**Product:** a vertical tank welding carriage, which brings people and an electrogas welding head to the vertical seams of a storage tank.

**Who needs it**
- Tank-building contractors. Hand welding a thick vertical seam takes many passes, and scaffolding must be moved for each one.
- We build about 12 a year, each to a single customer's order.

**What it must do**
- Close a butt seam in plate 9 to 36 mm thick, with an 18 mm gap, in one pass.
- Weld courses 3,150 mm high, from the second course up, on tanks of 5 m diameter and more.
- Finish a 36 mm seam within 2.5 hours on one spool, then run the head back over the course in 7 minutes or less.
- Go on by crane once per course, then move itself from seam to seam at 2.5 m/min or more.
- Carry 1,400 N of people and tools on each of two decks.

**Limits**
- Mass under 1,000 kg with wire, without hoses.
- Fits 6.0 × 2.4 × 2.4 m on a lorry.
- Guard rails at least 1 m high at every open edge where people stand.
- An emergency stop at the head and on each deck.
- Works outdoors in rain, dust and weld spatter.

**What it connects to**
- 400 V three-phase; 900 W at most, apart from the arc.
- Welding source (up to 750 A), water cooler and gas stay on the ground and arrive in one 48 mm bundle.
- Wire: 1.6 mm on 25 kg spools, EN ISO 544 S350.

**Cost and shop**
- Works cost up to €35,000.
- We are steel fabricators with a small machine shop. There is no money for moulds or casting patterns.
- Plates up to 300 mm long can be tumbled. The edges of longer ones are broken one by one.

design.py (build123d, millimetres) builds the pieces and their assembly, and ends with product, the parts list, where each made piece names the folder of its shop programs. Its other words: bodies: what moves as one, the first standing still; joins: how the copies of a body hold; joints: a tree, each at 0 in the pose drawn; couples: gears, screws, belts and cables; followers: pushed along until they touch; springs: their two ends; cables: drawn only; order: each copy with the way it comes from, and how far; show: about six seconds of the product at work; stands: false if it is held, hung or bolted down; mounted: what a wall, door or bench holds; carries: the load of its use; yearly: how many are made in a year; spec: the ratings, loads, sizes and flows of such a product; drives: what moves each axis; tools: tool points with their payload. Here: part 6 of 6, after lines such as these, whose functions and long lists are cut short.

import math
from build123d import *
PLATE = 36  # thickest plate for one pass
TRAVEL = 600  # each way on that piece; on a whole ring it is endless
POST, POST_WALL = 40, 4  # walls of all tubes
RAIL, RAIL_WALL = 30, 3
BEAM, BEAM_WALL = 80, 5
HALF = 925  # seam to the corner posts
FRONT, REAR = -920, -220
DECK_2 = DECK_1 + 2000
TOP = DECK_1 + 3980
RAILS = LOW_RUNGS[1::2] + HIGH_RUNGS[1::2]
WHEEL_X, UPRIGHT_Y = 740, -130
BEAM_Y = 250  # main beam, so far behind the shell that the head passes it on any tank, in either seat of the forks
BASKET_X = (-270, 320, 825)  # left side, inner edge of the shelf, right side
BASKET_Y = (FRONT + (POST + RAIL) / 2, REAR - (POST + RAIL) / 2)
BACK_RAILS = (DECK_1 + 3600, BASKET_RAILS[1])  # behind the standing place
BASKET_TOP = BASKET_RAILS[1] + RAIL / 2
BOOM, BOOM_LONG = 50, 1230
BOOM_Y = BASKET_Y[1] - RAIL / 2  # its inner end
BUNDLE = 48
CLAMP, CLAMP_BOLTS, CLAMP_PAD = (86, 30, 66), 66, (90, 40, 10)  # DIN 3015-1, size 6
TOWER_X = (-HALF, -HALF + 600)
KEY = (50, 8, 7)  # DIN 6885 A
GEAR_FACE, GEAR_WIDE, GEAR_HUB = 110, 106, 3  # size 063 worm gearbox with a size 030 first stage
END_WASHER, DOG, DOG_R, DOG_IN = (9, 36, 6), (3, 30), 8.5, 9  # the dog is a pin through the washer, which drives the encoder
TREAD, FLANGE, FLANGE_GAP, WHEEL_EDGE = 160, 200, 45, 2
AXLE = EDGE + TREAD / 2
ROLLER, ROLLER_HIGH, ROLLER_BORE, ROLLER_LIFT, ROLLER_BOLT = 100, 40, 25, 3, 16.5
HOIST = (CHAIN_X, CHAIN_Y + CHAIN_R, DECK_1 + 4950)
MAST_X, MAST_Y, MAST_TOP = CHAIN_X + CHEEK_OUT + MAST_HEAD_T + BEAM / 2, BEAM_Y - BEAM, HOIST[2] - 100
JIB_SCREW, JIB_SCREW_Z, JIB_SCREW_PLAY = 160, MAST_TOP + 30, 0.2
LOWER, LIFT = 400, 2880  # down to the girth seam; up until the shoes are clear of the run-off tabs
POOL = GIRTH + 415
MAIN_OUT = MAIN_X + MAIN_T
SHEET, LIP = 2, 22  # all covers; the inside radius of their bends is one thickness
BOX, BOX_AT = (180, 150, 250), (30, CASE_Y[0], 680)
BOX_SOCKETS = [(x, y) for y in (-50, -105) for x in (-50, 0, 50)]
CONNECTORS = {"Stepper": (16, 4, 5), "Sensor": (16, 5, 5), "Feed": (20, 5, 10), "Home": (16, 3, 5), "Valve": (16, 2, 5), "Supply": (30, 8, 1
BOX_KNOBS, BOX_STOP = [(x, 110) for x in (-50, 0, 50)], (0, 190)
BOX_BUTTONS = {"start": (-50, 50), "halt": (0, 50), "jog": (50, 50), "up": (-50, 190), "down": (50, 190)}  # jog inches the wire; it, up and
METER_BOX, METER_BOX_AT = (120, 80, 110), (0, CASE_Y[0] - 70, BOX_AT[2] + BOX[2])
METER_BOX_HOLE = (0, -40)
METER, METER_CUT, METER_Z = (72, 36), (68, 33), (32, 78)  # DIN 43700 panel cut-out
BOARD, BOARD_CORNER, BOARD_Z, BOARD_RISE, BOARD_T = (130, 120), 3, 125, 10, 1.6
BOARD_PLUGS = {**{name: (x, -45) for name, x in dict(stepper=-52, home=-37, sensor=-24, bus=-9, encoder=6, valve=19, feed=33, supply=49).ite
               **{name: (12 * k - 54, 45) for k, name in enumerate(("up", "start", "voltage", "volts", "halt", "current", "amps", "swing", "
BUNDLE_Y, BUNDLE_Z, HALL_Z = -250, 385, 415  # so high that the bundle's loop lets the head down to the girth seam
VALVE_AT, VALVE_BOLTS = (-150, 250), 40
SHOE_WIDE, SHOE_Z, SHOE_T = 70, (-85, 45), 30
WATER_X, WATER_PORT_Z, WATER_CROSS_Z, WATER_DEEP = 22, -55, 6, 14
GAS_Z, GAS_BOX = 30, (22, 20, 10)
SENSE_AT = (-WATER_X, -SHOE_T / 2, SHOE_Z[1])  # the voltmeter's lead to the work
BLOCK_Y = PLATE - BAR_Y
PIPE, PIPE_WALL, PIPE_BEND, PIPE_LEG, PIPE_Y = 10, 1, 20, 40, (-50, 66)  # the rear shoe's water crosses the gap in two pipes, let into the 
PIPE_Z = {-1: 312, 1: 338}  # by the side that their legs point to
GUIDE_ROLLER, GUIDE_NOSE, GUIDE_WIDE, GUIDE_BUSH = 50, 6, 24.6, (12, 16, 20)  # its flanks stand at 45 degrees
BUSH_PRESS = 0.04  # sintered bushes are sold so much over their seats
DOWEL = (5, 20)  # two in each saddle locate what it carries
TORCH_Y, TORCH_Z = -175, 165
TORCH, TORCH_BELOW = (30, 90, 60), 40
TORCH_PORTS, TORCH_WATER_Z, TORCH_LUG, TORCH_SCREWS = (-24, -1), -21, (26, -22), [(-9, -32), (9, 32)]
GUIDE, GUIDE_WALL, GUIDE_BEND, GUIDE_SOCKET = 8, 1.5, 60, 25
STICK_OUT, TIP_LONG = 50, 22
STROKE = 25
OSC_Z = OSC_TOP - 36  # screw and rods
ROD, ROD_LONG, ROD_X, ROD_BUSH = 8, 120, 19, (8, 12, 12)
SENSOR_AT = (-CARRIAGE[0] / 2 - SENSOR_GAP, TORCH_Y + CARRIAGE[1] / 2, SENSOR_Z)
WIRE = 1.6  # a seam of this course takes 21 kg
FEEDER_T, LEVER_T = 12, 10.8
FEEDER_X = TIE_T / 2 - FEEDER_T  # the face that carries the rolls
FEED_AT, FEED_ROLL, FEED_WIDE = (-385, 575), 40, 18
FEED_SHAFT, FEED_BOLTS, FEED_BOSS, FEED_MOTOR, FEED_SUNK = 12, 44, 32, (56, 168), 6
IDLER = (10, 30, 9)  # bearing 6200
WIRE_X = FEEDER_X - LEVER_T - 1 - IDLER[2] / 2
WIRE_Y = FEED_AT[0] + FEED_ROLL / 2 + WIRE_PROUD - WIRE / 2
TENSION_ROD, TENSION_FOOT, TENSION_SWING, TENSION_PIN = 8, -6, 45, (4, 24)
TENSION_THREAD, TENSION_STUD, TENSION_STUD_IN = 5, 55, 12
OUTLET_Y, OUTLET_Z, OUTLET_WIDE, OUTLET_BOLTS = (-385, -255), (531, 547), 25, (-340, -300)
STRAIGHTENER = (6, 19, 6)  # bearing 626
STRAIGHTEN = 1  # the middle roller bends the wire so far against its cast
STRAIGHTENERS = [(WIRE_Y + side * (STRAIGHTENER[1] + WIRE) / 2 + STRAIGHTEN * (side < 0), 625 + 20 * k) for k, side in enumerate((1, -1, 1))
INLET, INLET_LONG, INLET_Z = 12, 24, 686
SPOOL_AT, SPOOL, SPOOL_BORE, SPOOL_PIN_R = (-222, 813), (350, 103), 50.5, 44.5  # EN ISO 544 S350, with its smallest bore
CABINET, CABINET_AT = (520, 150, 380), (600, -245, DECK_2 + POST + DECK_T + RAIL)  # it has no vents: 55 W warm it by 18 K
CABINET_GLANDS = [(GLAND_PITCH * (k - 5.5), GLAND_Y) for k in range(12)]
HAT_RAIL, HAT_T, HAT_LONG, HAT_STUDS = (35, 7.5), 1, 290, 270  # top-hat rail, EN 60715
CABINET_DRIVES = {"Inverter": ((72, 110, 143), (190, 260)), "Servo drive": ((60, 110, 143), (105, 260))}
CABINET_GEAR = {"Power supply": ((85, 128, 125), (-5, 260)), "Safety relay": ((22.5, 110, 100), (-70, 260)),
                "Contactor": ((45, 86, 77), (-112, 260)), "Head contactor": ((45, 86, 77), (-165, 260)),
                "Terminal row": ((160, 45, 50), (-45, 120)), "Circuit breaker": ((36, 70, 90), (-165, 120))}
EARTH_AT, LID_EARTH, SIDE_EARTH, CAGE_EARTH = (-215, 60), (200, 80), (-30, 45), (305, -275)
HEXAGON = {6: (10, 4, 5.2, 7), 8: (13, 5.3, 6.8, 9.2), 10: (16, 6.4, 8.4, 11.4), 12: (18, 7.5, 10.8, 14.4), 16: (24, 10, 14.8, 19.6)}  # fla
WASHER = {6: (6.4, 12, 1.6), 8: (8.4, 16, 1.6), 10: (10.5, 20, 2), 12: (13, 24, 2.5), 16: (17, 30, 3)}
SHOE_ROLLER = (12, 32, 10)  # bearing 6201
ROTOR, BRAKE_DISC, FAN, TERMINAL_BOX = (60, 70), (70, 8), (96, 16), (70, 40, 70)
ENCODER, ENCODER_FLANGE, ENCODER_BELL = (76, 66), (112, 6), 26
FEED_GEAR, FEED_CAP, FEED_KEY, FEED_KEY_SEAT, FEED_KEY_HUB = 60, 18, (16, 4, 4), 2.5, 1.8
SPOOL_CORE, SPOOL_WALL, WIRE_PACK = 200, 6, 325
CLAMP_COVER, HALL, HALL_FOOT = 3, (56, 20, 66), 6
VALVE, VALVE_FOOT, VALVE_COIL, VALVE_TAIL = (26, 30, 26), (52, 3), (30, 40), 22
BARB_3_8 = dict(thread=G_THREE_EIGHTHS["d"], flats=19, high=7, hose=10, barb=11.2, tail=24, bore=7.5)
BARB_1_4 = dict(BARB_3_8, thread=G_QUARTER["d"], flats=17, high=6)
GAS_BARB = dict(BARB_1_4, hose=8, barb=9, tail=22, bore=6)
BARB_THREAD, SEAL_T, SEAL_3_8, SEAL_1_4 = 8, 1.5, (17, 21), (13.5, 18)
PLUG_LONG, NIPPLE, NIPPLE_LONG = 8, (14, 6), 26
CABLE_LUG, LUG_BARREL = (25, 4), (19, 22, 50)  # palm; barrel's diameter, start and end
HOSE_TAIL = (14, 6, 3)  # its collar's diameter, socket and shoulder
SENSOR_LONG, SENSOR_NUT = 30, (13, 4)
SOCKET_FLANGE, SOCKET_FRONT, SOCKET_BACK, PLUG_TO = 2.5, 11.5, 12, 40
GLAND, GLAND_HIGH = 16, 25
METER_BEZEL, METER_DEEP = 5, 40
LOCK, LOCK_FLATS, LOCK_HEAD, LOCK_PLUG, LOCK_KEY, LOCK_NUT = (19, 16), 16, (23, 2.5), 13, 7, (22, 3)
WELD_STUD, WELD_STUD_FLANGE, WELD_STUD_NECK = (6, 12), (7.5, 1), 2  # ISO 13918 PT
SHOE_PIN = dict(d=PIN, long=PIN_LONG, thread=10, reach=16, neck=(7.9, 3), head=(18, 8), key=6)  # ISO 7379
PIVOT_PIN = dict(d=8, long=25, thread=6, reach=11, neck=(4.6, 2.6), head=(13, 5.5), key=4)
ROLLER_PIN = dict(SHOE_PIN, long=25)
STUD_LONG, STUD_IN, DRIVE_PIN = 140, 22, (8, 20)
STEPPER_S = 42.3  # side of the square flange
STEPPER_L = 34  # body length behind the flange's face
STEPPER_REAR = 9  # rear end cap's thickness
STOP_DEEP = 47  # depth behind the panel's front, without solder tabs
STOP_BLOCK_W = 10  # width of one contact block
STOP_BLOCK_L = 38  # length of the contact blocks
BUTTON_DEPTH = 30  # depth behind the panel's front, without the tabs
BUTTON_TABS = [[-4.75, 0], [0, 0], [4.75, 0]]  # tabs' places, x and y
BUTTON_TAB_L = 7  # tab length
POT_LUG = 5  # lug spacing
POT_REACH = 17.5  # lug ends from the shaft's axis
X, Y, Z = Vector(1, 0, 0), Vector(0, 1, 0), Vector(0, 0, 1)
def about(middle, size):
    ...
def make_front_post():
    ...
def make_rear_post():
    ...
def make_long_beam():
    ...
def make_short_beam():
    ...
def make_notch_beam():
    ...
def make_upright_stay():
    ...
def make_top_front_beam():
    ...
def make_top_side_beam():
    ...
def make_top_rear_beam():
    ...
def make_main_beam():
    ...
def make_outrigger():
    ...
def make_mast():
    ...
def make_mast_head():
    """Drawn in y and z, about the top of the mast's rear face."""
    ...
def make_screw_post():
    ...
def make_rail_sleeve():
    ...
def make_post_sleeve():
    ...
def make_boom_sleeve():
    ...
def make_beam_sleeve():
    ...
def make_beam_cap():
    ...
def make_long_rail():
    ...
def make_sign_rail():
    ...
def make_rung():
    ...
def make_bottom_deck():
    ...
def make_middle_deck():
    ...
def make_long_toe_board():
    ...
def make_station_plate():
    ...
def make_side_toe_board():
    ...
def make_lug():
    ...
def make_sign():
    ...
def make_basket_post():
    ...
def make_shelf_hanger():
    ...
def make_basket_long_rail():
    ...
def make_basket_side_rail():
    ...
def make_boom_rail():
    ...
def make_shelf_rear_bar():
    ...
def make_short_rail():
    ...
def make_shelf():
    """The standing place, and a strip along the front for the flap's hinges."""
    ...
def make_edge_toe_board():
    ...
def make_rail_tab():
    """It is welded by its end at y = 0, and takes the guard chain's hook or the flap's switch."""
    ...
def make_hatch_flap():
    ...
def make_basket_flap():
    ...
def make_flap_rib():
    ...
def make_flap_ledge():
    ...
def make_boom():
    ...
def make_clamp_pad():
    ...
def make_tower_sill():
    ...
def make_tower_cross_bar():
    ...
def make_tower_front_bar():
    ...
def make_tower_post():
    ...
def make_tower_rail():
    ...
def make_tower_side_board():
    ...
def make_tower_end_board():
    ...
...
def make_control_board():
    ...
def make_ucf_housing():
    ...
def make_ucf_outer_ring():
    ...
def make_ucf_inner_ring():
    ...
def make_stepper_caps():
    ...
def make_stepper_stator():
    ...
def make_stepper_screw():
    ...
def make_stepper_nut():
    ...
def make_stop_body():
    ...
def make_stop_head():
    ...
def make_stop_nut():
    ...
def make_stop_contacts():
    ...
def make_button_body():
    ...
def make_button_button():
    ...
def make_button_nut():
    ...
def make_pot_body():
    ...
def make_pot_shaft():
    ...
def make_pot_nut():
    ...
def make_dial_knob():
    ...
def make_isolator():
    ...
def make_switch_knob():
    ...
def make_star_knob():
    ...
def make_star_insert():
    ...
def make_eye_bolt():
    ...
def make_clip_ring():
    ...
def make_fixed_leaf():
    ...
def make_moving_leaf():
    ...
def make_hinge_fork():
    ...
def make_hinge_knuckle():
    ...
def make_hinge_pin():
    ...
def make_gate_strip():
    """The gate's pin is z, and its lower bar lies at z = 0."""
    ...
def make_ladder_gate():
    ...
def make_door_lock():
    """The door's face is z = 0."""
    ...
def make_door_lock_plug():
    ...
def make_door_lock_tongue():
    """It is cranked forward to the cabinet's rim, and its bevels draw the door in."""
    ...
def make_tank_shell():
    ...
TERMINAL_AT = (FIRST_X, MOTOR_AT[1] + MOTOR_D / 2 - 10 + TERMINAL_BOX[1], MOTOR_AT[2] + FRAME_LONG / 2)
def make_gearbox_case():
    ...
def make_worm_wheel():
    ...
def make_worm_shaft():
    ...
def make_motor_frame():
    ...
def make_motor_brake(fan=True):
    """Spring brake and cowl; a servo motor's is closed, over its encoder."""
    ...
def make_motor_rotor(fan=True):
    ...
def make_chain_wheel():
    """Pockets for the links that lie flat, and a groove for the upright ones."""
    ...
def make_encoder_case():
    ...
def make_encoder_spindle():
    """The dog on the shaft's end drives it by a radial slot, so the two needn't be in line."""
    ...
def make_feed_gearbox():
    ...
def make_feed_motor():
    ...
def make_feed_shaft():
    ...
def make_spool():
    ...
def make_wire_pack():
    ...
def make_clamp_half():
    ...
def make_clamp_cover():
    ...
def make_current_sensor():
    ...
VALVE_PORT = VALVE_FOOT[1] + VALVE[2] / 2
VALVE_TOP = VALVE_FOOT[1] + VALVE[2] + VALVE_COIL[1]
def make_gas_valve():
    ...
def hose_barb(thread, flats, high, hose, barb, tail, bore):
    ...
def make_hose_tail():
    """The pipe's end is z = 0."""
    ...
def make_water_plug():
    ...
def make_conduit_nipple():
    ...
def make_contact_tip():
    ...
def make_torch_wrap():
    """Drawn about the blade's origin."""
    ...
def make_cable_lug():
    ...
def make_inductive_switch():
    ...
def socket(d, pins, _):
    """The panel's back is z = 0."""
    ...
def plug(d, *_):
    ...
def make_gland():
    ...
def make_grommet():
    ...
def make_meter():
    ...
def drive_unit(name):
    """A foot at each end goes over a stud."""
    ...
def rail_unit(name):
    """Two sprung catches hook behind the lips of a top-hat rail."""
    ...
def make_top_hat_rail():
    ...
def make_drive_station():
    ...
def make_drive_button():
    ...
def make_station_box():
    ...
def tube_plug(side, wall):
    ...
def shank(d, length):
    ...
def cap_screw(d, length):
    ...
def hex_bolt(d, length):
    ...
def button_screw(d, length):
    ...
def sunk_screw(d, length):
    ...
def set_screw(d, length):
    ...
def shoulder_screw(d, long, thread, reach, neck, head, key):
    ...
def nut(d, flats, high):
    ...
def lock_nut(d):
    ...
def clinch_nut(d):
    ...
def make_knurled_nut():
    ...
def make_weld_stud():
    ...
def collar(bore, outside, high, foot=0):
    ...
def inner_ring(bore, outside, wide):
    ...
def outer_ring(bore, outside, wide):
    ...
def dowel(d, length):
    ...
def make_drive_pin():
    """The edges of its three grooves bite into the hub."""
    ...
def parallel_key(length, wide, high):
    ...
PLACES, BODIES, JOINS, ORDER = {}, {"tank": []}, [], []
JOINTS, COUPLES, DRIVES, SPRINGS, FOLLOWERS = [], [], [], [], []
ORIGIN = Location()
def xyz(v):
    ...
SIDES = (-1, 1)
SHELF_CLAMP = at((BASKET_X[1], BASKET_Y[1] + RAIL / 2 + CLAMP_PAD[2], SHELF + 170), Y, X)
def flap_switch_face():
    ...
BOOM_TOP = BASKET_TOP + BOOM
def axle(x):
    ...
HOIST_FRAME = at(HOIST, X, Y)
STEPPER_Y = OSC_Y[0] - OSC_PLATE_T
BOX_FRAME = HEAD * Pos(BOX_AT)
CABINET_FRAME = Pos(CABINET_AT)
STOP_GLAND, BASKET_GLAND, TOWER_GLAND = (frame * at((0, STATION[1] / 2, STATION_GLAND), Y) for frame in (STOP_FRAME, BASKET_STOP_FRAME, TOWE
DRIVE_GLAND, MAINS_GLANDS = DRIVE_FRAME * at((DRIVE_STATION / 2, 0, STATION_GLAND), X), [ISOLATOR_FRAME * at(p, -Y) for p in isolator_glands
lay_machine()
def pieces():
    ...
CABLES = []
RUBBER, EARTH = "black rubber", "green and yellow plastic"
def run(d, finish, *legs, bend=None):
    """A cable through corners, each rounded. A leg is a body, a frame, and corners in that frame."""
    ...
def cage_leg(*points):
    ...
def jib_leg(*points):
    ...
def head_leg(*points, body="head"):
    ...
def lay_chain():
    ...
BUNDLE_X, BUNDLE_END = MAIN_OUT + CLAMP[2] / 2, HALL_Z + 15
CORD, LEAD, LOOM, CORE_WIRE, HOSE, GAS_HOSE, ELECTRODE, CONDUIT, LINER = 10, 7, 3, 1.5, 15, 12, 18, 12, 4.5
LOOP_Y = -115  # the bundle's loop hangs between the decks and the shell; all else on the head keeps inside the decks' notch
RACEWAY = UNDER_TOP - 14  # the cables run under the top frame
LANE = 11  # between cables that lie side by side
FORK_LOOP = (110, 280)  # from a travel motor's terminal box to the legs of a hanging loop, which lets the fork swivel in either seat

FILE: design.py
def lay_cage_cables():
    x, over, drop = BASKET_X[2], BOOM_TOP + CLAMP_PAD[2] + CLAMP[2] / 2, BOOM_Y - BOOM_LONG - 160
    held = (SHELF_CLAMP * Pos(0, 0, CLAMP[2] / 2)).position
    loop = [(x, LOOP_Y, z) for x, z in ((597, 1115), (620, 450), (565, 230), (442, 105), (274, 65))]
    run(BUNDLE, RUBBER, cage_leg((x + 272, drop, 0), (x + 120, drop, 3170), (x, drop, over), (x, -120, over), (held.X + 60, -140, TOP + 200), held + Z * 230, held - Z * 250),
        head_leg(*loop, (BUNDLE_X, BUNDLE_Y, 65), (BUNDLE_X, BUNDLE_Y, BUNDLE_END)), bend=3.1 * BUNDLE)

    glands = [(CABINET_FRAME * Pos(*p, -GLAND_HIGH)).position for p in CABINET_GLANDS]
    under_deck = DECK_2 - 25

    def rise(k, across, row, top):
        """From a gland, under the deck, and up behind the right rear post."""
        x, y, z = HALF + LANE * (across - 1), REAR + POST / 2 + 7 + LANE * row, under_deck - LANE * across
        return [Vector(p) for p in (glands[k], (glands[k].X, glands[k].Y, z), (HALF - 75, y, z), (x, y, z), (x, y, top))]

    def behind_beam(k, across, to):
        """On under the top frame's side, and along the back of the main beam."""
        way, y = rise(k, across, 2, RACEWAY), BEAM_Y + BEAM / 2 + 6 + LANE * across
        return [*way, Vector(way[-1].X, y, RACEWAY), Vector(to, y, RACEWAY)]

    for k, side, name in ((0, 1, "right"), (1, -1, "left")):
        box = (axle(side * WHEEL_X) * Pos(0, 0, GEAR_FACE) * Pos(TERMINAL_AT)).position - Z * TERMINAL_BOX[1] / 2
        up, down = (box.X + leg for leg in FORK_LOOP)
        way = behind_beam(k, 3 - k, down)
        run(CORD, RUBBER, cage_leg(*way, (down, way[-1].Y, AXLE)), (name + " swivel", ORIGIN, (up, box.Y, AXLE), (up, box.Y, box.Z), box + X * TERMINAL_BOX[0] / 2))
    box = (HOIST_FRAME * Pos(0, 0, GEAR_FACE) * Pos(TERMINAL_AT)).position - Z * 20
    dial = Vector(HOIST) + X * (GEAR_FACE + GEAR_WIDE + ENCODER_BELL + ENCODER[1] / 2) - Z * ENCODER[0] / 2
    mast = MAST_X + BEAM / 2 + 7
    # Up the mast, and to the hoist in a loop that lets the jib slide
    for k, d, y, top, ends in ((2, CORD, MAST_Y + 25, MAST_TOP - 20, [(box.X, box.Y + 80, MAST_TOP - 150), box + Y * 80, box + Y * TERMINAL_BOX[0] / 2]),
                               (3, LEAD, MAST_Y - 10, MAST_TOP - 70, [(dial.X, dial.Y, MAST_TOP - 200), dial])):
        way = behind_beam(k, 3 - k, mast + LANE * (k - 2))
        run(d, RUBBER, cage_leg(*way, (way[-1].X, way[-1].Y, TOP + 20), (mast, y, TOP + 90), (mast, y, top), (mast + 90, y, top), (mast + 90, y, top - 130)), jib_leg(*ends))

    stop, sill = TOWER_GLAND.position, TOWER_X[1] + POST / 2 + 6
    way = behind_beam(11, 4, sill)  # and up beside the tower's sill
    run(LEAD, RUBBER, cage_leg(*way, (sill, way[-1].Y, stop.Z - 70), (stop.X, stop.Y, stop.Z - 70), stop))

    beside, ground = x + BOOM / 2 + 12, lambda aside: [(x + out + aside, drop + 32 + aside, z) for out, z in ((BOOM / 2 + 12, BASKET_TOP + 20), (150, 3170), (302, 0))]
    way = rise(4, 3, 1, RACEWAY - 30)  # the welding source's lead
    run(LEAD, RUBBER, cage_leg(*way, *[(beside + LANE, way[-1].Y, z) for z in (way[-1].Z, BASKET_TOP + 20)], *ground(LANE)))
    face = flap_switch_face()
    way, edge = rise(5, 2, 1, face.Z), x + RAIL / 2 + 6
    run(LEAD - 2, RUBBER, cage_leg(*way, (edge, way[-1].Y, face.Z), (edge, FRONT - 5, face.Z), (face.X, FRONT - 5, face.Z), face - Y * SENSOR_LONG))
    way, stop = rise(6, 1, 1, BACK_RAILS[0] + 22), BASKET_GLAND.position
    run(LEAD, RUBBER, cage_leg(*way, (x, way[-1].Y, way[-1].Z), (stop.X, stop.Y, way[-1].Z), stop))
    way, supply = rise(7, 0, 1, BACK_RAILS[0] - 30), Vector(BOX_AT) + (*BOX_SOCKETS[5], SHEET - PLUG_TO)
    run(CORD, RUBBER, cage_leg(*way, (held.X + 56, held.Y, way[-1].Z), held + (56, 0, -250)),
        head_leg(*[Vector(p) + (0, -30, 0) for p in loop], (150, BUNDLE_Y - 12, 65), (150, BUNDLE_Y - 25, 330), supply - Z * 230, supply), bend=CORD * 3.3)

    def forward(k, across, z, y):
        """On along the right-hand rail, to the front rail that carries the stations."""
        way, inner = rise(k, across, 0, z - 400 + 100 * across), HALF - POST / 2 - 7 - LANE * (1 - across)
        return [*way, (inner, way[-1].Y, z - 250 + 100 * across), (inner, way[-1].Y, z), (inner, y, z)]

    under_rail, (fed, feeds), middle, bottom = RAILS[-2] - RAIL / 2 - 6, [gland.position for gland in MAINS_GLANDS[::-1]], DRIVE_GLAND.position, STOP_GLAND.position
    into = lambda gland, y, dip: [(0, y, under_rail), (gland.X + 80, gland.Y, gland.Z - dip), gland - Z * dip, gland]
    run(CORD, RUBBER, cage_leg(*ground(0)[::-1], (beside, BASKET_Y[0], BASKET_TOP + 20), (beside, BASKET_Y[0], under_rail), (x - 60, FRONT + 6, under_rail), *into(fed, FRONT + 6, 62)))  # the mains
    run(CORD, RUBBER, cage_leg(*forward(8, 1, under_rail, FRONT - 6), *into(feeds, FRONT - 6, 75)))
    run(LEAD, RUBBER, cage_leg(*forward(9, 0, under_rail - LANE, middle.Y), (middle.X - 60, middle.Y, under_rail - LANE), middle - X * 60, middle))
    corner = (HALF - POST / 2 - 7, bottom.Y)
    run(LEAD, RUBBER, cage_leg(glands[10], (glands[10].X, glands[10].Y, under_deck), (*corner, under_deck), (*corner, RAILS[2]), (bottom.X, bottom.Y, RAILS[2]), bottom))
    stud, floor = (CABINET_FRAME * Pos(-CABINET[0] / 2 - WELD_STUD[1], *SIDE_EARTH)).position, DECK_2 + POST + 20
    run(LOOM, EARTH, cage_leg(stud, (*CAGE_EARTH, stud.Z), (*CAGE_EARTH, floor)))


def lay_cabinet_wires():
    inside = lambda *points, body="cage": (body, CABINET_FRAME, *points)

    def terminal(name, end, dx=0):
        """The lower or upper terminals of a unit."""
        (_, deep, tall), (x, z) = (CABINET_DRIVES | CABINET_GEAR)[name]
        return Vector(x + dx, 15 - SHEET - HAT_RAIL[1] * (name in CABINET_GEAR) - deep, z + end * (tall / 2 - 7))

    def link(start, end, ahead=20):
        y = min(start.Y, end.Y) - ahead
        run(LOOM + 2, "grey rubber", inside(start, (start.X, y, start.Z), (end.X, y, end.Z), end))

    for k, (x, y) in enumerate(CABINET_GLANDS):
        end = terminal("Terminal row", -1, 11 * (k - 5.5))
        run(CORD - 3, "grey rubber", inside((x, y, -GLAND_HIGH), (x, y, 35), (end.X, y, end.Z), end))
    for k, name in enumerate(("Inverter", "Servo drive", "Power supply", "Safety relay", "Contactor", "Head contactor")):
        link(terminal("Terminal row", 1, 56 - 21 * k), terminal(name, -1))
    link(terminal("Power supply", -1, -28), terminal("Circuit breaker", 1, 7))
    link(terminal("Circuit breaker", 1, -7), terminal("Head contactor", -1, -14))
    link(terminal("Circuit breaker", -1), terminal("Terminal row", 1, -70), 45)
    start, (x, z) = terminal("Terminal row", -1, -72), EARTH_AT
    run(LOOM, EARTH, inside(start, (start.X, -62, start.Z), (start.X - 10, -62, z), (x, -62, z), (x, -SHEET - WELD_STUD[1], z)))
    start, (x, z), tip = terminal("Terminal row", -1, 72), LID_EARTH, lid_face(CABINET) + SHEET + WELD_STUD[1]
    run(LOOM, EARTH, inside(start, (start.X, -62, start.Z), (x + 25, -62, z + 60), (x + 25, -100, z + 60), (x + 25, -100, z - 45)),
        inside((x, tip + 20, z - 45), (x, tip + 20, z), (x, tip, z), body="cabinet door"))  # its loop lets the door open

def lay_head_cables():
    top = lambda dx, dy, z=BUNDLE_END: (BUNDLE_X + dx, BUNDLE_Y + dy, z)
    torch = lambda *points: head_leg(*points, body="oscillator")
    lug_x, lug_y, lug_z = TORCH[0] / 2 + LUG_BARREL[0] / 2 + 0.2, TORCH_Y + TORCH_LUG[0] - LUG_BARREL[2], TORCH_Z + TORCH_LUG[1]
    run(ELECTRODE, RUBBER, torch((lug_x, lug_y, lug_z), (lug_x, -345, lug_z)), head_leg((222, -345, lug_z), (222, -335, 545), top(10, -10, 545), top(10, -10)))
    run(ELECTRODE, RUBBER, torch((-lug_x, lug_y, lug_z), (-lug_x - 2, -290, lug_z)), head_leg((-15, -430, 60), (205, -490, 45), (226, -480, 250), (190, -410, 505), top(-10, -10, 505), top(-10, -10)))

    port, high = -SHOE_T - SEAL_T - BARB_3_8["high"] - BARB_3_8["tail"], WATER_PORT_Z
    under = TORCH_Z - TORCH_BELOW - SEAL_T - BARB_1_4["high"] - BARB_1_4["tail"]
    first, second = (TORCH_Y + y for y in TORCH_PORTS)
    run(HOSE, "blue rubber", head_leg(top(8, 10), top(8, 10, 490), (200, -125, 490), (200, -172, 125), (48, -172, 125), (WATER_X, -165, high)), head_leg((WATER_X, port, high), body="front shoe"))
    run(HOSE, RUBBER, head_leg((-WATER_X, port, high), body="front shoe"), head_leg((-WATER_X, first, high), (0, first, 45)), torch((0, first, under)))
    tail_end = PIPE_LEG + HOSE_TAIL[2] + BARB_3_8["tail"]
    behind, leg = BLOCK_Y + 95, lambda side, y, more=0: (side * (tail_end + more), y, PIPE_Z[side])
    run(HOSE, RUBBER, torch((0, second, under)), head_leg((0, second, 25), (-tail_end - 55, second, 25), leg(-1, PIPE_Y[0], 55), leg(-1, PIPE_Y[0])))
    for side, finish in zip(SIDES, (RUBBER, "red rubber")):
        x = side * WATER_X
        run(HOSE, finish, head_leg(leg(side, PIPE_Y[1]), leg(side, PIPE_Y[1], 55), (side * (tail_end + 55), PIPE_Y[1], 160), (x, behind, 60), (x, behind, high)),
            head_leg((x, PLATE - port, high), body="rear shoe"))
    run(HOSE, "red rubber", head_leg(leg(1, PIPE_Y[0]), leg(1, PIPE_Y[0], 58), (tail_end + 58, PIPE_Y[0], 520), top(-8, 12, 520), top(-8, 12)))
    valve, tail = MAIN_OUT + VALVE_PORT, VALVE[1] / 2 + VALVE_TAIL
    run(GAS_HOSE, RUBBER, head_leg(top(0, 17), top(0, 17, 475), (valve + 12, VALVE_AT[0], 475), (valve + 12, VALVE_AT[0], 370), (valve, VALVE_AT[0], 310), (valve, VALVE_AT[0], VALVE_AT[1] + tail)))
    run(GAS_HOSE, RUBBER, head_leg((valve, VALVE_AT[0], VALVE_AT[1] - tail), (valve, VALVE_AT[0], 85), (25, VALVE_AT[0] + 4, 85), (0, -125, GAS_Z)),
        head_leg((0, -SHOE_T - SEAL_T - GAS_BARB["high"] - GAS_BARB["tail"], GAS_Z), body="front shoe"))

    outlet = (WIRE_X, WIRE_Y, OUTLET_Z[0] - NIPPLE_LONG)
    bent = [(WIRE_X, WIRE_Y + STRAIGHTEN * (y < WIRE_Y), z) for y, z in STRAIGHTENERS[::-1]]
    run(WIRE, "bright steel", head_leg((WIRE_X, SPOOL_AT[0] - WIRE_PACK / 2 - WIRE / 2, SPOOL_AT[1]), (WIRE_X, WIRE_Y, INLET_Z + 12), *bent, outlet), bend=100)
    run(CONDUIT, RUBBER, head_leg(outlet, (WIRE_X, WIRE_Y - 2, TORCH_Z + 2)), torch((0, TORCH_Y - TORCH[1] / 2 - NIPPLE_LONG - 8, TORCH_Z), (0, TORCH_Y - TORCH[1] / 2 - NIPPLE_LONG, TORCH_Z)), bend=100)
    mouth, seat = (0, TORCH_Y - TORCH[1] / 2 + PLUG_LONG, TORCH_Z), (0, PLATE / 2, STICK_OUT + TIP_LONG + TIP_THREAD)
    run(LINER, "bright steel", torch(mouth, (0, PLATE / 2, TORCH_Z), seat), bend=GUIDE_BEND)  # spiral liner, from the nipple to the tip
    run(WIRE, "bright steel", torch((0, PLATE / 2, STICK_OUT), (0, PLATE / 2, 0)))

    plugs = [Vector(BOX_AT) + (*p, SHEET - PLUG_TO) for p in BOX_SOCKETS]
    down = lambda k, z: (plugs[k], (plugs[k].X, plugs[k].Y, z))
    motor_end = FEEDER_X + FEEDER_T + FEED_MOTOR[1]
    run(LEAD, RUBBER, head_leg(*down(2, FEED_AT[1]), (motor_end + 45, plugs[2].Y, FEED_AT[1]), (motor_end + 45, *FEED_AT), (motor_end, *FEED_AT)))
    run(LEAD - 2, RUBBER, head_leg(*down(1, 450), (185, -370, HALL_Z), (190, BUNDLE_Y, HALL_Z), (MAIN_OUT + HALL[2], BUNDLE_Y, HALL_Z)))
    run(LEAD - 2, RUBBER, head_leg(*down(4, 430), (185, -430, 330), (180, *VALVE_AT), (MAIN_OUT + VALVE_TOP, *VALVE_AT)))
    bolt, screw = Vector(TORCH[0] / 2 + CABLE_LUG[1] + WASHER[12][2] + HEXAGON[12][1], TORCH_Y + TORCH_LUG[0], lug_z), Vector(SENSE_AT) + Z * 5
    run(LOOM, RUBBER, head_leg(*down(1, 480), (52, -330, 185)), torch((52, bolt.Y, 185), (52, bolt.Y, lug_z), bolt))  # the voltmeter's leads
    run(LOOM, RUBBER, head_leg(*down(1, 465), (-50, -330, 100), (-50, -60, 100)), head_leg(screw + Z * 30, screw, body="front shoe"))
    pins = (-STEPPER_S / 2, STEPPER_Y + 0.6 * STEPPER_REAR - STEPPER_L, OSC_Z)
    run(LEAD - 2, RUBBER, head_leg(*down(0, 400), (-90, -400, 250)), head_leg((-80, *pins[1:]), pins, body="depth trim"))
    sensor = Vector(SENSOR_AT) + (-SENSOR_LONG, 0, OSC_Z)
    run(LEAD - 2, RUBBER, head_leg(*down(3, 380), (-110, -420, 215)), head_leg(sensor - X * 25, sensor, body="depth trim"))

    inside, face = lambda *points: ("head", BOX_FRAME, *points), lid_face(BOX)

    def onto(name, dx=0):
        """The last stretch of a wire, square onto its plug on the board."""
        x, y = BOARD_PLUGS[name]
        return [(x + dx, depth, BOARD_Z + y) for depth in (-42, -BOARD_RISE - BOARD_T)]

    for (x, y), names in zip(BOX_SOCKETS, ("stepper", "sensor", "encoder feed", "home", "valve", "bus supply")):
        for dx, name in zip((-3, 3), names.split()):
            run(LOOM + 1, "grey rubber", inside((x + dx, y, SHEET + SOCKET_BACK), (x + dx, y, 36), *onto(name)))
    tabs = [(name, [(x + dx, BUTTON_DEPTH + BUTTON_TAB_L, z) for dx, _ in BUTTON_TABS[::2]]) for name, (x, z) in BOX_BUTTONS.items()]
    tabs += [(name, [(x + k * POT_LUG, SHEET + 3.8, z + 1 - POT_REACH) for k in (-1, 0, 1)]) for name, (x, z) in zip(("voltage", "current", "swing"), BOX_KNOBS)]
    for name, ends in tabs:
        for k, (x, deep, z) in enumerate(ends):
            run(CORE_WIRE, "grey rubber", inside((x, face + deep, z), (x, face + deep + 15, z), *onto(name, 2.5 * (k - (len(ends) - 1) / 2))))
    x, y = BOX_SOCKETS[5]
    for k, (a, z) in enumerate((a, z) for a in about(BOX_STOP[0], STOP_BLOCK_W) for z in about(BOX_STOP[1], STOP_BLOCK_L - 10)):  # both channels of the stop button
        start = x + 4 * k - 6
        run(CORE_WIRE, "grey rubber", inside((start, y + 6, SHEET + SOCKET_BACK), (start, y + 6, 24), (start - 25, -80, 60), (a, -80, z), (a, face + STOP_DEEP - 3.4, z)))
    hole = Vector(METER_BOX_AT) - Vector(BOX_AT) + (*METER_BOX_HOLE, 0)
    back, (x, y) = METER_BOX_AT[1] - BOX_AT[1] - METER_BOX[1] + METER_DEEP, BOX_SOCKETS[1]
    arc = [(x, y - 4, 60), (x, y - 4, SHEET + SOCKET_BACK)]
    for dx, z, rest in ((-3.2, METER_Z[0], onto("volts")), (0, METER_Z[0], arc), (3.2, METER_Z[1], onto("amps"))):
        x = hole.X + dx
        run(LOOM, "grey rubber", inside((x, back, BOX[2] + z), (x, back + 22, BOX[2] + z), (x, back + 22, BOX[2] + 14), (x, hole.Y, BOX[2] + 8), (x, hole.Y, BOX[2] - 20), *rest))


lay_chain()
lay_cage_cables()
lay_cabinet_wires()
lay_head_cables()


def copies(name, piece):
    return [place * piece for place in PLACES[name]]


if __name__ == "__main__":
    assembly = Compound(children=[
        *copies("Long beam", make_long_beam()),  # Long beam
        *copies("Front post", make_front_post()),  # Front post
        *copies("Rear post", make_rear_post()),  # Rear post
        *copies("Short beam", make_short_beam()),  # Short beam
        *copies("Bottom deck", make_bottom_deck()),  # Bottom deck
        *copies("Roller foot", make_roller_foot()),  # Roller foot
        *copies("Notch beam", make_notch_beam()),  # Notch beam
        *copies("Upright stay", make_upright_stay()),  # Upright stay
        *copies("Middle deck", make_middle_deck()),  # Middle deck
        *copies("Top front beam", make_top_front_beam()),  # Top front beam
        *copies("Post sleeve", make_post_sleeve()),  # Post sleeve
        *copies("Top side beam", make_top_side_beam()),  # Top side beam
        *copies("Top rear beam", make_top_rear_beam()),  # Top rear beam
        *copies("Outrigger", make_outrigger()),  # Outrigger
        *copies("Main beam", make_main_beam()),  # Main beam
        *copies("Beam sleeve", make_beam_sleeve()),  # Beam sleeve
        *copies("Mast", make_mast()),  # Mast
        *copies("Mast head", make_mast_head()),  # Mast head
        *copies("Screw post", make_screw_post()),  # Screw post
        *copies("Beam cap", make_beam_cap()),  # Beam cap
        *copies("Swivel pad", make_swivel_pad()),  # Swivel pad
        *copies("Long rail", make_long_rail()),  # Long rail
        *copies("Station plate", make_station_plate()),  # Station plate
        *copies("Sign rail", make_sign_rail()),  # Sign rail
        *copies("Rail sleeve", make_rail_sleeve()),  # Rail sleeve
        *copies("Rung", make_rung()),  # Rung
        *copies("Side toe board", make_side_toe_board()),  # Side toe board
        *copies("Lug", make_lug()),  # Lug
        *copies("Long toe board", make_long_toe_board()),  # Long toe board
        *copies("Basket post", make_basket_post()),  # Basket post
        *copies("Shelf hanger", make_shelf_hanger()),  # Shelf hanger
        *copies("Basket long rail", make_basket_long_rail()),  # Basket long rail
        *copies("Basket side rail", make_basket_side_rail()),  # Basket side rail
        *copies("Shelf rear bar", make_shelf_rear_bar()),  # Shelf rear bar
        *copies("Short rail", make_short_rail()),  # Short rail
        *copies("Shelf", make_shelf()),  # Shelf
        *copies("Edge toe board", make_edge_toe_board()),  # Edge toe board
        *copies("Rail tab", make_rail_tab()),  # Rail tab
        *copies("Flap ledge", make_flap_ledge()),  # Flap ledge
        *copies("Hatch flap", make_hatch_flap()),  # Hatch flap
        *copies("Basket flap", make_basket_flap()),  # Basket flap
        *copies("Flap rib", make_flap_rib()),  # Flap rib
        *copies("Boom rail", make_boom_rail()),  # Boom rail
        *copies("Clamp pad", make_clamp_pad()),  # Clamp pad
        *copies("Swivel plate", make_swivel_plate()),  # Swivel plate
        *copies("Kingpin", make_kingpin()),  # Kingpin
        *copies("Front cheek", make_front_cheek()),  # Front cheek
        *copies("Catch cheek", make_catch_cheek()),  # Catch cheek
        *copies("Wheel guard", make_wheel_guard()),  # Wheel guard
        *copies("Travel wheel", make_travel_wheel()),  # Travel wheel
        *copies("Drive shaft", make_drive_shaft()),  # Drive shaft
        *copies("Shaft sleeve", make_shaft_sleeve()),  # Shaft sleeve
        *copies("Torque arm", make_torque_arm()),  # Torque arm
        *copies("Drive spacer", make_drive_spacer()),  # Drive spacer
        *copies("End washer", make_end_washer()),  # End washer
        *copies("Roller sleeve", make_roller_sleeve()),  # Roller sleeve
        *copies("Lower roller", make_lower_roller()),  # Lower roller
        *copies("Tower sill", make_tower_sill()),  # Tower sill
        *copies("Tower front bar", make_tower_front_bar()),  # Tower front bar
        *copies("Tower cross bar", make_tower_cross_bar()),  # Tower cross bar
        *copies("Grating", make_grating()),  # Grating
        *copies("Tower post", make_tower_post()),  # Tower post
        *copies("Tower rail", make_tower_rail()),  # Tower rail
        *copies("Tower side board", make_tower_side_board()),  # Tower side board
        *copies("Tower end board", make_tower_end_board()),  # Tower end board
        *copies("Gate stop", make_gate_stop()),  # Gate stop
        *copies("Boom", make_boom()),  # Boom
        *copies("Boom sleeve", make_boom_sleeve()),  # Boom sleeve
        *copies("Jib", make_jib()),  # Jib
        *copies("Jib nut", make_jib_nut()),  # Jib nut
        *copies("Hoist hood", make_hoist_hood()),  # Hoist hood
        *copies("Hoist cheek", make_hoist_cheek()),  # Hoist cheek
        *copies("Chain guide", make_chain_guide()),  # Chain guide
        *copies("Chain stripper", make_chain_stripper()),  # Chain stripper
        *copies("Chain chute", make_chain_chute()),  # Chain chute
        *copies("Chain bucket", make_chain_bucket()),  # Chain bucket
        *copies("Bucket floor", make_bucket_floor()),  # Bucket floor
        *copies("Cabinet chassis", make_cabinet_chassis()),  # Cabinet chassis
        *copies("Cabinet shell", make_cabinet_shell()),  # Cabinet shell
        *copies("Cabinet gasket", make_cabinet_gasket()),  # Cabinet gasket
        *copies("Cabinet lid", make_cabinet_lid()),  # Cabinet lid
        *copies("Sign", make_sign()),  # Sign
        *copies("Main plate", make_main_plate()),  # Main plate
        *copies("Head hanger", make_head_hanger()),  # Head hanger
        *copies("Slide bed", make_slide_bed()),  # Slide bed
        *copies("Saddle", make_saddle()),  # Saddle
        *copies("Trim screw", make_trim_screw()),  # Trim screw
        *copies("End plate", make_end_plate()),  # End plate
        *copies("Trim knob", make_trim_knob()),  # Trim knob
        *copies("Oscillator body", make_oscillator_body()),  # Oscillator body
        *copies("Carriage", make_carriage()),  # Carriage
        *copies("Motor plate", make_motor_plate()),  # Motor plate
        *copies("Oscillator cover", make_oscillator_cover()),  # Oscillator cover
        *copies("Switch cover", make_switch_cover()),  # Switch cover
        *copies("Torch block", make_torch_block()),  # Torch block
        *copies("Wire guide", make_wire_guide()),  # Wire guide
        *copies("Guide blade", make_guide_blade()),  # Guide blade
        *copies("Insulator", make_insulator()),  # Insulator
        *copies("Shoe bar", make_shoe_bar()),  # Shoe bar
        *copies("Roller arm", make_roller_arm()),  # Roller arm
        *copies("Front shoe", make_front_shoe()),  # Front shoe
        *copies("Shoe spring", make_shoe_spring()),  # Shoe spring
        *copies("Heavy spring", make_heavy_spring()),  # Heavy spring
        *copies("Tie plate", make_tie_plate()),  # Tie plate
        *copies("Water pipe", make_water_pipe()),  # Water pipe
        *copies("Roller holder", make_roller_holder()),  # Roller holder
        *copies("Guide roller", make_guide_roller()),  # Guide roller
        *copies("Guide sleeve", make_guide_sleeve()),  # Guide sleeve
        *copies("Rear block", make_rear_block()),  # Rear block
        *copies("Rear shoe", make_rear_shoe()),  # Rear shoe
        *copies("Feeder plate", make_feeder_plate()),  # Feeder plate
        *copies("Feed roll", make_feed_roll()),  # Feed roll
        *copies("Feed hub", make_feed_hub()),  # Feed hub
        *copies("Hub washer", make_hub_washer()),  # Hub washer
        *copies("Outlet bar", make_outlet_bar()),  # Outlet bar
        *copies("Feed lever", make_feed_lever()),  # Feed lever
        *copies("Feed spring", make_feed_spring()),  # Feed spring
        *copies("Tension rod", make_tension_rod()),  # Tension rod
        *copies("Spring cup", make_spring_cup()),  # Spring cup
        *copies("Straightener post", make_straightener_post()),  # Straightener post
        *copies("Inlet guide", make_inlet_guide()),  # Inlet guide
        *copies("Head spacer", make_head_spacer()),  # Head spacer
        *copies("Spool spindle", make_spool_spindle()),  # Spool spindle
        *copies("Brake washer", make_brake_washer()),  # Brake washer
        *copies("Spool hub", make_spool_hub()),  # Spool hub
        *copies("Hub stop", make_hub_stop()),  # Hub stop
        *copies("Spool cap", make_spool_cap()),  # Spool cap
        *copies("Case front", make_case_front()),  # Case front
        *copies("Case rear", make_case_rear()),  # Case rear
        *copies("Control chassis", make_control_chassis()),  # Control chassis
        *copies("Control shell", make_control_shell()),  # Control shell
        *copies("Control gasket", make_control_gasket()),  # Control gasket
        *copies("Meter chassis", make_meter_chassis()),  # Meter chassis
        *copies("Control board", make_control_board()),  # Control board
        *copies("Control lid", make_control_lid()),  # Control lid
        *copies("Meter lid", make_meter_lid()),  # Meter lid
        *copies("Case door", make_case_door()),  # Case door
        *copies("Post plug", tube_plug(POST, POST_WALL)),  # Post plug
        *copies("Rail plug", tube_plug(RAIL, RAIL_WALL)),  # Rail plug
        *copies("Key", parallel_key(*KEY)),  # Key
        *copies("Bearing housing", make_ucf_housing()),  # Bearing housing
        *copies("Bearing insert", make_ucf_outer_ring()),  # Bearing insert
        *copies("Bearing collar", make_ucf_inner_ring()),  # Bearing collar
        *copies("Circlip", make_clip_ring()),  # Circlip
        *copies("Travel gearbox", make_gearbox_case()),  # Travel gearbox
        *copies("Travel worm wheel", make_worm_wheel()),  # Travel worm wheel
        *copies("Travel worm shaft", make_worm_shaft()),  # Travel worm shaft
        *copies("Travel motor", make_motor_frame()),  # Travel motor
        *copies("Travel brake", make_motor_brake()),  # Travel brake
        *copies("Travel rotor", make_motor_rotor()),  # Travel rotor
        *copies("Boom plug", tube_plug(BOOM, RAIL_WALL)),  # Boom plug
        *copies("Clamp half", make_clamp_half()),  # Clamp half
        *copies("Clamp cover", make_clamp_cover()),  # Clamp cover
        *copies("Chain wheel", make_chain_wheel()),  # Chain wheel
        *copies("Hoist gearbox", make_gearbox_case()),  # Hoist gearbox
        *copies("Hoist worm wheel", make_worm_wheel()),  # Hoist worm wheel
        *copies("Hoist worm shaft", make_worm_shaft()),  # Hoist worm shaft
        *copies("Hoist motor", make_motor_frame()),  # Hoist motor
        *copies("Hoist brake", make_motor_brake(fan=False)),  # Hoist brake
        *copies("Hoist rotor", make_motor_rotor(fan=False)),  # Hoist rotor
        *copies("Limit encoder", make_encoder_case()),  # Limit encoder
        *copies("Encoder spindle", make_encoder_spindle()),  # Encoder spindle
        *copies("Gland nut", nut(GLAND, 22, 5)),  # Gland nut
        *copies("Weld stud", make_weld_stud()),  # Weld stud
        *copies("Top-hat rail", make_top_hat_rail()),  # Top-hat rail
        *copies("Inverter", drive_unit("Inverter")),  # Inverter
        *copies("Servo drive", drive_unit("Servo drive")),  # Servo drive
        *copies("Safety relay", rail_unit("Safety relay")),  # Safety relay
        *copies("Contactor", rail_unit("Contactor")),  # Contactor
        *copies("Head contactor", rail_unit("Head contactor")),  # Head contactor
        *copies("Circuit breaker", rail_unit("Circuit breaker")),  # Circuit breaker
        *copies("Terminal row", rail_unit("Terminal row")),  # Terminal row
        *copies("Power supply", rail_unit("Power supply")),  # Power supply
        *copies("Stop body", make_stop_body()),  # Stop body
        *copies("Stop head", make_stop_head()),  # Stop head
        *copies("Stop nut", make_stop_nut()),  # Stop nut
        *copies("Stop contacts", make_stop_contacts()),  # Stop contacts
        *copies("Switch knob", make_switch_knob()),  # Switch knob
        *copies("Isolator", make_isolator()),  # Isolator
        *copies("Fixed leaf", make_fixed_leaf()),  # Fixed leaf
        *copies("Moving leaf", make_moving_leaf()),  # Moving leaf
        *copies("Hinge fork", make_hinge_fork()),  # Hinge fork
        *copies("Hinge knuckle", make_hinge_knuckle()),  # Hinge knuckle
        *copies("Hinge pin", make_hinge_pin()),  # Hinge pin
        *copies("Gate strip", make_gate_strip()),  # Gate strip
        *copies("Ladder gate", make_ladder_gate()),  # Ladder gate
        *copies("Door lock", make_door_lock()),  # Door lock
        *copies("Door lock plug", make_door_lock_plug()),  # Door lock plug
        *copies("Door lock tongue", make_door_lock_tongue()),  # Door lock tongue
        *copies("Door lock nut", nut(LOCK[0], *LOCK_NUT)),  # Door lock nut
        *copies("Stop station", make_station_box()),  # Stop station
        *copies("Station head", make_stop_head()),  # Station head
        *copies("Drive station", make_drive_station()),  # Drive station
        *copies("Drive stop", make_stop_head()),  # Drive stop
        *copies("Drive button", make_drive_button()),  # Drive button
        *copies("Eye bolt", make_eye_bolt()),  # Eye bolt
        *copies("Rod bush", collar(ROD_BUSH[0] + 0.04, ROD_BUSH[1] + BUSH_PRESS, ROD_BUSH[2])),  # Rod bush
        *copies("Lead screw nut", make_stepper_nut()),  # Lead screw nut
        *copies("Stepper caps", make_stepper_caps()),  # Stepper caps
        *copies("Stepper stator", make_stepper_stator()),  # Stepper stator
        *copies("Stepper screw", make_stepper_screw()),  # Stepper screw
        *copies("Home switch", make_inductive_switch()),  # Home switch
        *copies("Flap switch", make_inductive_switch()),  # Flap switch
        *copies("Contact tip", make_contact_tip()),  # Contact tip
        *copies("Torch wrap", make_torch_wrap()),  # Torch wrap
        *copies("Hose tail", make_hose_tail()),  # Hose tail
        *copies("Water plug", make_water_plug()),  # Water plug
        *copies("Conduit nipple", make_conduit_nipple()),  # Conduit nipple
        *copies("Sealing ring G1/4", collar(*SEAL_1_4, SEAL_T)),  # Sealing ring G1/4
        *copies("Hose barb G1/4", hose_barb(**BARB_1_4)),  # Hose barb G1/4
        *copies("Cable lug", make_cable_lug()),  # Cable lug
        *copies("Shim 12", collar(12, 18, 1)),  # Shim 12
        *copies("Sealing ring G3/8", collar(*SEAL_3_8, SEAL_T)),  # Sealing ring G3/8
        *copies("Hose barb G3/8", hose_barb(**BARB_3_8)),  # Hose barb G3/8
        *copies("Gas barb G1/4", hose_barb(**GAS_BARB)),  # Gas barb G1/4
        *copies("Shoe pin", shoulder_screw(**SHOE_PIN)),  # Shoe pin
        *copies("Roller bush", collar(GUIDE_BUSH[0] + 0.02, GUIDE_BUSH[1] + BUSH_PRESS, GUIDE_BUSH[2])),  # Roller bush
        *copies("Feed gearbox", make_feed_gearbox()),  # Feed gearbox
        *copies("Feed motor", make_feed_motor()),  # Feed motor
        *copies("Feed shaft", make_feed_shaft()),  # Feed shaft
        *copies("Feed key", parallel_key(*FEED_KEY)),  # Feed key
        *copies("Roll washer", collar(5.3, 15, 1)),  # Roll washer
        *copies("Shim 10", collar(10, 16, 1)),  # Shim 10
        *copies("Lever pin", shoulder_screw(**PIVOT_PIN)),  # Lever pin
        *copies("Roller pin", shoulder_screw(**ROLLER_PIN)),  # Roller pin
        *copies("Drive pin", make_drive_pin()),  # Drive pin
        *copies("Spool", make_spool()),  # Spool
        *copies("Wire pack", make_wire_pack()),  # Wire pack
        *copies("Grommet", make_grommet()),  # Grommet
        *copies("Stepper socket", socket(*CONNECTORS["Stepper"])),  # Stepper socket
        *copies("Stepper plug", plug(*CONNECTORS["Stepper"])),  # Stepper plug
        *copies("Sensor socket", socket(*CONNECTORS["Sensor"])),  # Sensor socket
        *copies("Sensor plug", plug(*CONNECTORS["Sensor"])),  # Sensor plug
        *copies("Feed socket", socket(*CONNECTORS["Feed"])),  # Feed socket
        *copies("Feed plug", plug(*CONNECTORS["Feed"])),  # Feed plug
        *copies("Home socket", socket(*CONNECTORS["Home"])),  # Home socket
        *copies("Home plug", plug(*CONNECTORS["Home"])),  # Home plug
        *copies("Valve socket", socket(*CONNECTORS["Valve"])),  # Valve socket
        *copies("Valve plug", plug(*CONNECTORS["Valve"])),  # Valve plug
        *copies("Supply socket", socket(*CONNECTORS["Supply"])),  # Supply socket
        *copies("Supply plug", plug(*CONNECTORS["Supply"])),  # Supply plug
        *copies("Socket nut 16", nut(16, 18, 2)),  # Socket nut 16
        *copies("Socket nut 20", nut(20, 23, 2)),  # Socket nut 20
        *copies("Socket nut 30", nut(30, 34, 2)),  # Socket nut 30
        *copies("Button body", make_button_body()),  # Button body
        *copies("Button", make_button_button()),  # Button
        *copies("Button nut", make_button_nut()),  # Button nut
        *copies("Potentiometer", make_pot_body()),  # Potentiometer
        *copies("Potentiometer shaft", make_pot_shaft()),  # Potentiometer shaft
        *copies("Potentiometer nut", make_pot_nut()),  # Potentiometer nut
        *copies("Dial knob", make_dial_knob()),  # Dial knob
        *copies("Meter", make_meter()),  # Meter
        *copies("Star knob", make_star_knob()),  # Star knob
        *copies("Star knob bush", make_star_insert()),  # Star knob bush
        *copies("Current sensor", make_current_sensor()),  # Current sensor
        *copies("Gas valve", make_gas_valve()),  # Gas valve
        *copies("Tank shell", make_tank_shell()),  # Tank shell
        *copies("Bolt M10x100", hex_bolt(10, 100)),  # Bolt M10x100
        *copies("Bolt M10x140", hex_bolt(10, 140)),  # Bolt M10x140
        *copies("Bolt M10x25", hex_bolt(10, 25)),  # Bolt M10x25
        *copies("Bolt M12x160", hex_bolt(12, JIB_SCREW)),  # Bolt M12x160
        *copies("Bolt M12x30", hex_bolt(12, 30)),  # Bolt M12x30
        *copies("Bolt M12x35", hex_bolt(12, 35)),  # Bolt M12x35
        *copies("Bolt M12x55", hex_bolt(12, 55)),  # Bolt M12x55
        *copies("Bolt M12x80", hex_bolt(12, 80)),  # Bolt M12x80
        *copies("Bolt M16x65", hex_bolt(16, 65)),  # Bolt M16x65
        *copies("Bolt M8x65", hex_bolt(8, 65)),  # Bolt M8x65
        *copies("Bolt M8x70", hex_bolt(8, 70)),  # Bolt M8x70
        *copies("Button screw M4x8", button_screw(4, 8)),  # Button screw M4x8
        *copies("Button screw M5x10", button_screw(5, 10)),  # Button screw M5x10
        *copies("Button screw M8x45", button_screw(8, 45)),  # Button screw M8x45
        *copies("Clinch nut M5", clinch_nut(5)),  # Clinch nut M5
        *copies("Clinch nut M6", clinch_nut(6)),  # Clinch nut M6
        *copies("Gland", make_gland()),  # Gland
        *copies("Guide rod", dowel(ROD, ROD_LONG)),  # Guide rod
        *copies("Dowel", dowel(*DOWEL)),  # Dowel
        *copies("Dog", dowel(*DOG)),  # Dog
        *copies("Tension pin", dowel(*TENSION_PIN)),  # Tension pin
        *copies("Knurled nut M5", make_knurled_nut()),  # Knurled nut M5
        *copies("Inner ring 6200", inner_ring(*IDLER)),  # Inner ring 6200
        *copies("Inner ring 6201", inner_ring(*SHOE_ROLLER)),  # Inner ring 6201
        *copies("Inner ring 626", inner_ring(*STRAIGHTENER)),  # Inner ring 626
        *copies("Lock nut M10", lock_nut(10)),  # Lock nut M10
        *copies("Lock nut M12", lock_nut(12)),  # Lock nut M12
        *copies("Lock nut M6", lock_nut(6)),  # Lock nut M6
        *copies("Lock nut M8", lock_nut(8)),  # Lock nut M8
        *copies("Nut M12", nut(12, HEXAGON[12][0], HEXAGON[12][2])),  # Nut M12
        *copies("Outer ring 6200", outer_ring(*IDLER)),  # Outer ring 6200
        *copies("Outer ring 6201", outer_ring(*SHOE_ROLLER)),  # Outer ring 6201
        *copies("Outer ring 626", outer_ring(*STRAIGHTENER)),  # Outer ring 626
        *copies("Screw M10x20", cap_screw(10, 20)),  # Screw M10x20
        *copies("Screw M10x25", cap_screw(10, 25)),  # Screw M10x25
        *copies("Screw M10x35", cap_screw(10, 35)),  # Screw M10x35
        *copies("Screw M12x25", cap_screw(12, 25)),  # Screw M12x25
        *copies("Screw M12x65", cap_screw(12, 65)),  # Screw M12x65
        *copies("Screw M3x10", cap_screw(3, 10)),  # Screw M3x10
        *copies("Screw M3x14", cap_screw(3, 14)),  # Screw M3x14
        *copies("Screw M3x6", cap_screw(3, 6)),  # Screw M3x6
        *copies("Screw M4x12", cap_screw(4, 12)),  # Screw M4x12
        *copies("Screw M5x10", cap_screw(5, 10)),  # Screw M5x10
        *copies("Screw M5x12", cap_screw(5, 12)),  # Screw M5x12
        *copies("Screw M5x16", cap_screw(5, 16)),  # Screw M5x16
        *copies("Screw M5x20", cap_screw(5, 20)),  # Screw M5x20
        *copies("Screw M5x25", cap_screw(5, 25)),  # Screw M5x25
        *copies("Screw M6x16", cap_screw(6, 16)),  # Screw M6x16
        *copies("Screw M6x20", cap_screw(6, 20)),  # Screw M6x20
        *copies("Screw M6x25", cap_screw(6, 25)),  # Screw M6x25
        *copies("Screw M6x30", cap_screw(6, 30)),  # Screw M6x30
        *copies("Screw M6x45", cap_screw(6, 45)),  # Screw M6x45
        *copies("Screw M6x80", cap_screw(6, 80)),  # Screw M6x80
        *copies("Screw M8x16", cap_screw(8, 16)),  # Screw M8x16
        *copies("Screw M8x20", cap_screw(8, 20)),  # Screw M8x20

        *copies("Screw M8x25", cap_screw(8, 25)),  # Screw M8x25
        *copies("Screw M8x50", cap_screw(8, 50)),  # Screw M8x50
        *copies("Set screw M5x8", set_screw(5, 8)),  # Set screw M5x8
        *copies("Spool stud", shank(10, STUD_LONG)),  # Spool stud
        *copies("Standoff", collar(3, 4.2, BOARD_RISE)),  # Standoff
        *copies("Sunk screw M6x25", sunk_screw(6, 25)),  # Sunk screw M6x25
        *copies("Switch nut", nut(8, *SENSOR_NUT)),  # Switch nut
        *copies("Tension stud", shank(TENSION_THREAD, TENSION_STUD)),  # Tension stud
        *copies("Thin nut M10", nut(10, 16, 5)),  # Thin nut M10
        *copies("Washer M10", collar(*WASHER[10])),  # Washer M10
        *copies("Washer M12", collar(*WASHER[12])),  # Washer M12
        *copies("Washer M16", collar(*WASHER[16])),  # Washer M16
        *copies("Washer M6", collar(*WASHER[6])),  # Washer M6
        *copies("Washer M8", collar(*WASHER[8])),  # Washer M8
        *copies("Wave washer M8", collar(*WASHER[8][:2], 0.5)),  # Wave washer M8
    ])

WHEEL_TURN, ROLLER_TURN = (math.degrees(TRAVEL / (d / 2)) for d in (TREAD, ROLLER))


def flow(medium, bar, mouths):
    return {"of": medium, "bar": bar, "bore": 5, **{end: xyz(Vector(p) + Z * POOL) for end, p in zip(("in", "out"), mouths)}}


FLOWS = [*[flow("water", 3, [(x, y, WATER_PORT_Z) for x in (WATER_X, -WATER_X)]) for y in (-SHOE_T - 25, PLATE + SHOE_T + 25)],
         flow("water", 3, [(0, TORCH_Y + y, TORCH_Z - TORCH_BELOW - 25) for y in TORCH_PORTS]),
         flow("shielding gas", 0.2, [(0, -SHOE_T - 25, GAS_Z), (0, -GAS_BOX[2] / 2, GAS_Z)])]


def welding(height, swing):
    """The head climbs by height with wire running, while the guide swings to one side."""
    # At work it climbs 25 mm a minute in this plate, on 470 mm of wire for each mm (11.8 of the feeder's 14.8 m a minute), and the wire turns the rollers and the spool
    return {"hoist": -height, "oscillator": swing, "wire feed": 4 * height, "pressure roll": -4 * height * FEED_ROLL / IDLER[1], "spool": -4 * height * FEED_ROLL / WIRE_PACK}


product = {
    "name": "Vertical tank welding carriage",
    "yearly": 12,
    "pieces": pieces(),
    "bodies": BODIES,
    "joins": JOINS,
    "joints": JOINTS,
    "couples": COUPLES,
    "followers": FOLLOWERS,
    "springs": SPRINGS,
    "drives": DRIVES,
    "tools": [{"on": "Contact tip-1", "at": [0, PLATE / 2, POOL + STICK_OUT], "payload_kg": 2}],  # the drag of the leads on the torch
    # Supply rails
    # 400 V, three phases, neutral and earth: from the ground over the boom to the main switch, which leaves the whole cabinet dead; there 6 A fuses, a contactor,
    #   a 750 W inverter and a 400 W servo drive.
    #   The inverter feeds both travel motors (0.6 A each) and their brakes, each by a 10 mm cable with an earth core. The hoist's top cam must be made before the cage can travel.
    #   The servo drive feeds the hoist's motor (0.6 A), brake and encoder by one 10 mm hybrid cable, and holds any climb from 0 to 600 mm a minute.
    #   While the flap switch doesn't see the basket's flap raised, the hoist runs only in the top 300 mm, where the head is above that flap.
    #   Chassis, door and cage each have a bare earth stud.
    # 24 V, 20 A: from the rail supply to the four-channel breaker alone. 1 A: the safety relay, its stop channels and both contactors' coils (0.45 A).
    #   1 A: limit encoder and flap switch. 1 A: the drive station and the welding source's lead.
    #   10 A: by the head's contactor and a 10 mm cable (2 x 2.5 mm2, two stop channels, RS-485; 15 A plug) to the head, which draws 5.8 A, and 9.8 A at the feeder's peak.
    #   Both contacts of the five stop buttons lie in series on the safety relay's two channels; the head's go straight to its socket. The relay drops both contactors,
    #   the drives' torque and the arc, and the brakes close; it closes again only on the drive station's reset button, and only if both contactors have opened.
    #   That station's left, right, up and down go to the inputs of inverter and servo drive.
    #   On the control board: a MOSFET for the feed motor (4 A; a shunt limits it to 8 A; 10 A plug) and one for the gas valve (0.3 A), a DRV8825 module for the stepper (1.2 A),
    #   inputs for the feed encoder, home switch, Hall sensor, knobs and buttons, RS-485 to both drives, and 5 V, 0.3 A for the controller and the meters.
    #   Only leads with the same pin-out share a plug there, and the shunt is read by two tracks of its own.
    #   Fuses there: 0.5 A for the valve, 0.5 A for home switch and Hall sensor, 1.6 A for the stepper, 0.5 A for the 5 V converter; the feed motor's leads are 1.5 mm2.
    #   The voltmeter's isolated input reads the arc, between torch and front shoe, by two leads with 10k each through the Hall sensor's plug.
    #   A 7 mm cable takes the RS-485 and the relay's contact on to the welding source, and brings back the cooler's flow switch.
    # Welding current, 400 A at 42 V with this wire: from the source on the ground by two 95 mm2 cables in the bundle to the torch; it returns through the tank.
    #   Cables, block and blade bear 750 A.
    "cables": CABLES,
    "order": ORDER,
    "show": [*[{"move": welding(LIFT * k / 6, STROKE / 2 * (-1) ** k * (k < 6)), "seconds": 0.7, "steady": True} for k in range(1, 7)],
             {"move": {"travel": TRAVEL, "left wheel": WHEEL_TURN, "right wheel": WHEEL_TURN, "left roller": ROLLER_TURN, "right roller": ROLLER_TURN}, "seconds": 2}],
    "carries": [{"on": ["Bottom deck-1"], "newtons": 1400}, {"on": ["Middle deck-1"], "newtons": 1400}],
    "stands": False,
    "mounted": ["Tank shell-1"],
    "spec": {"grams": 900000, "volts": 400, "watts": 900, "flows": FLOWS},
}
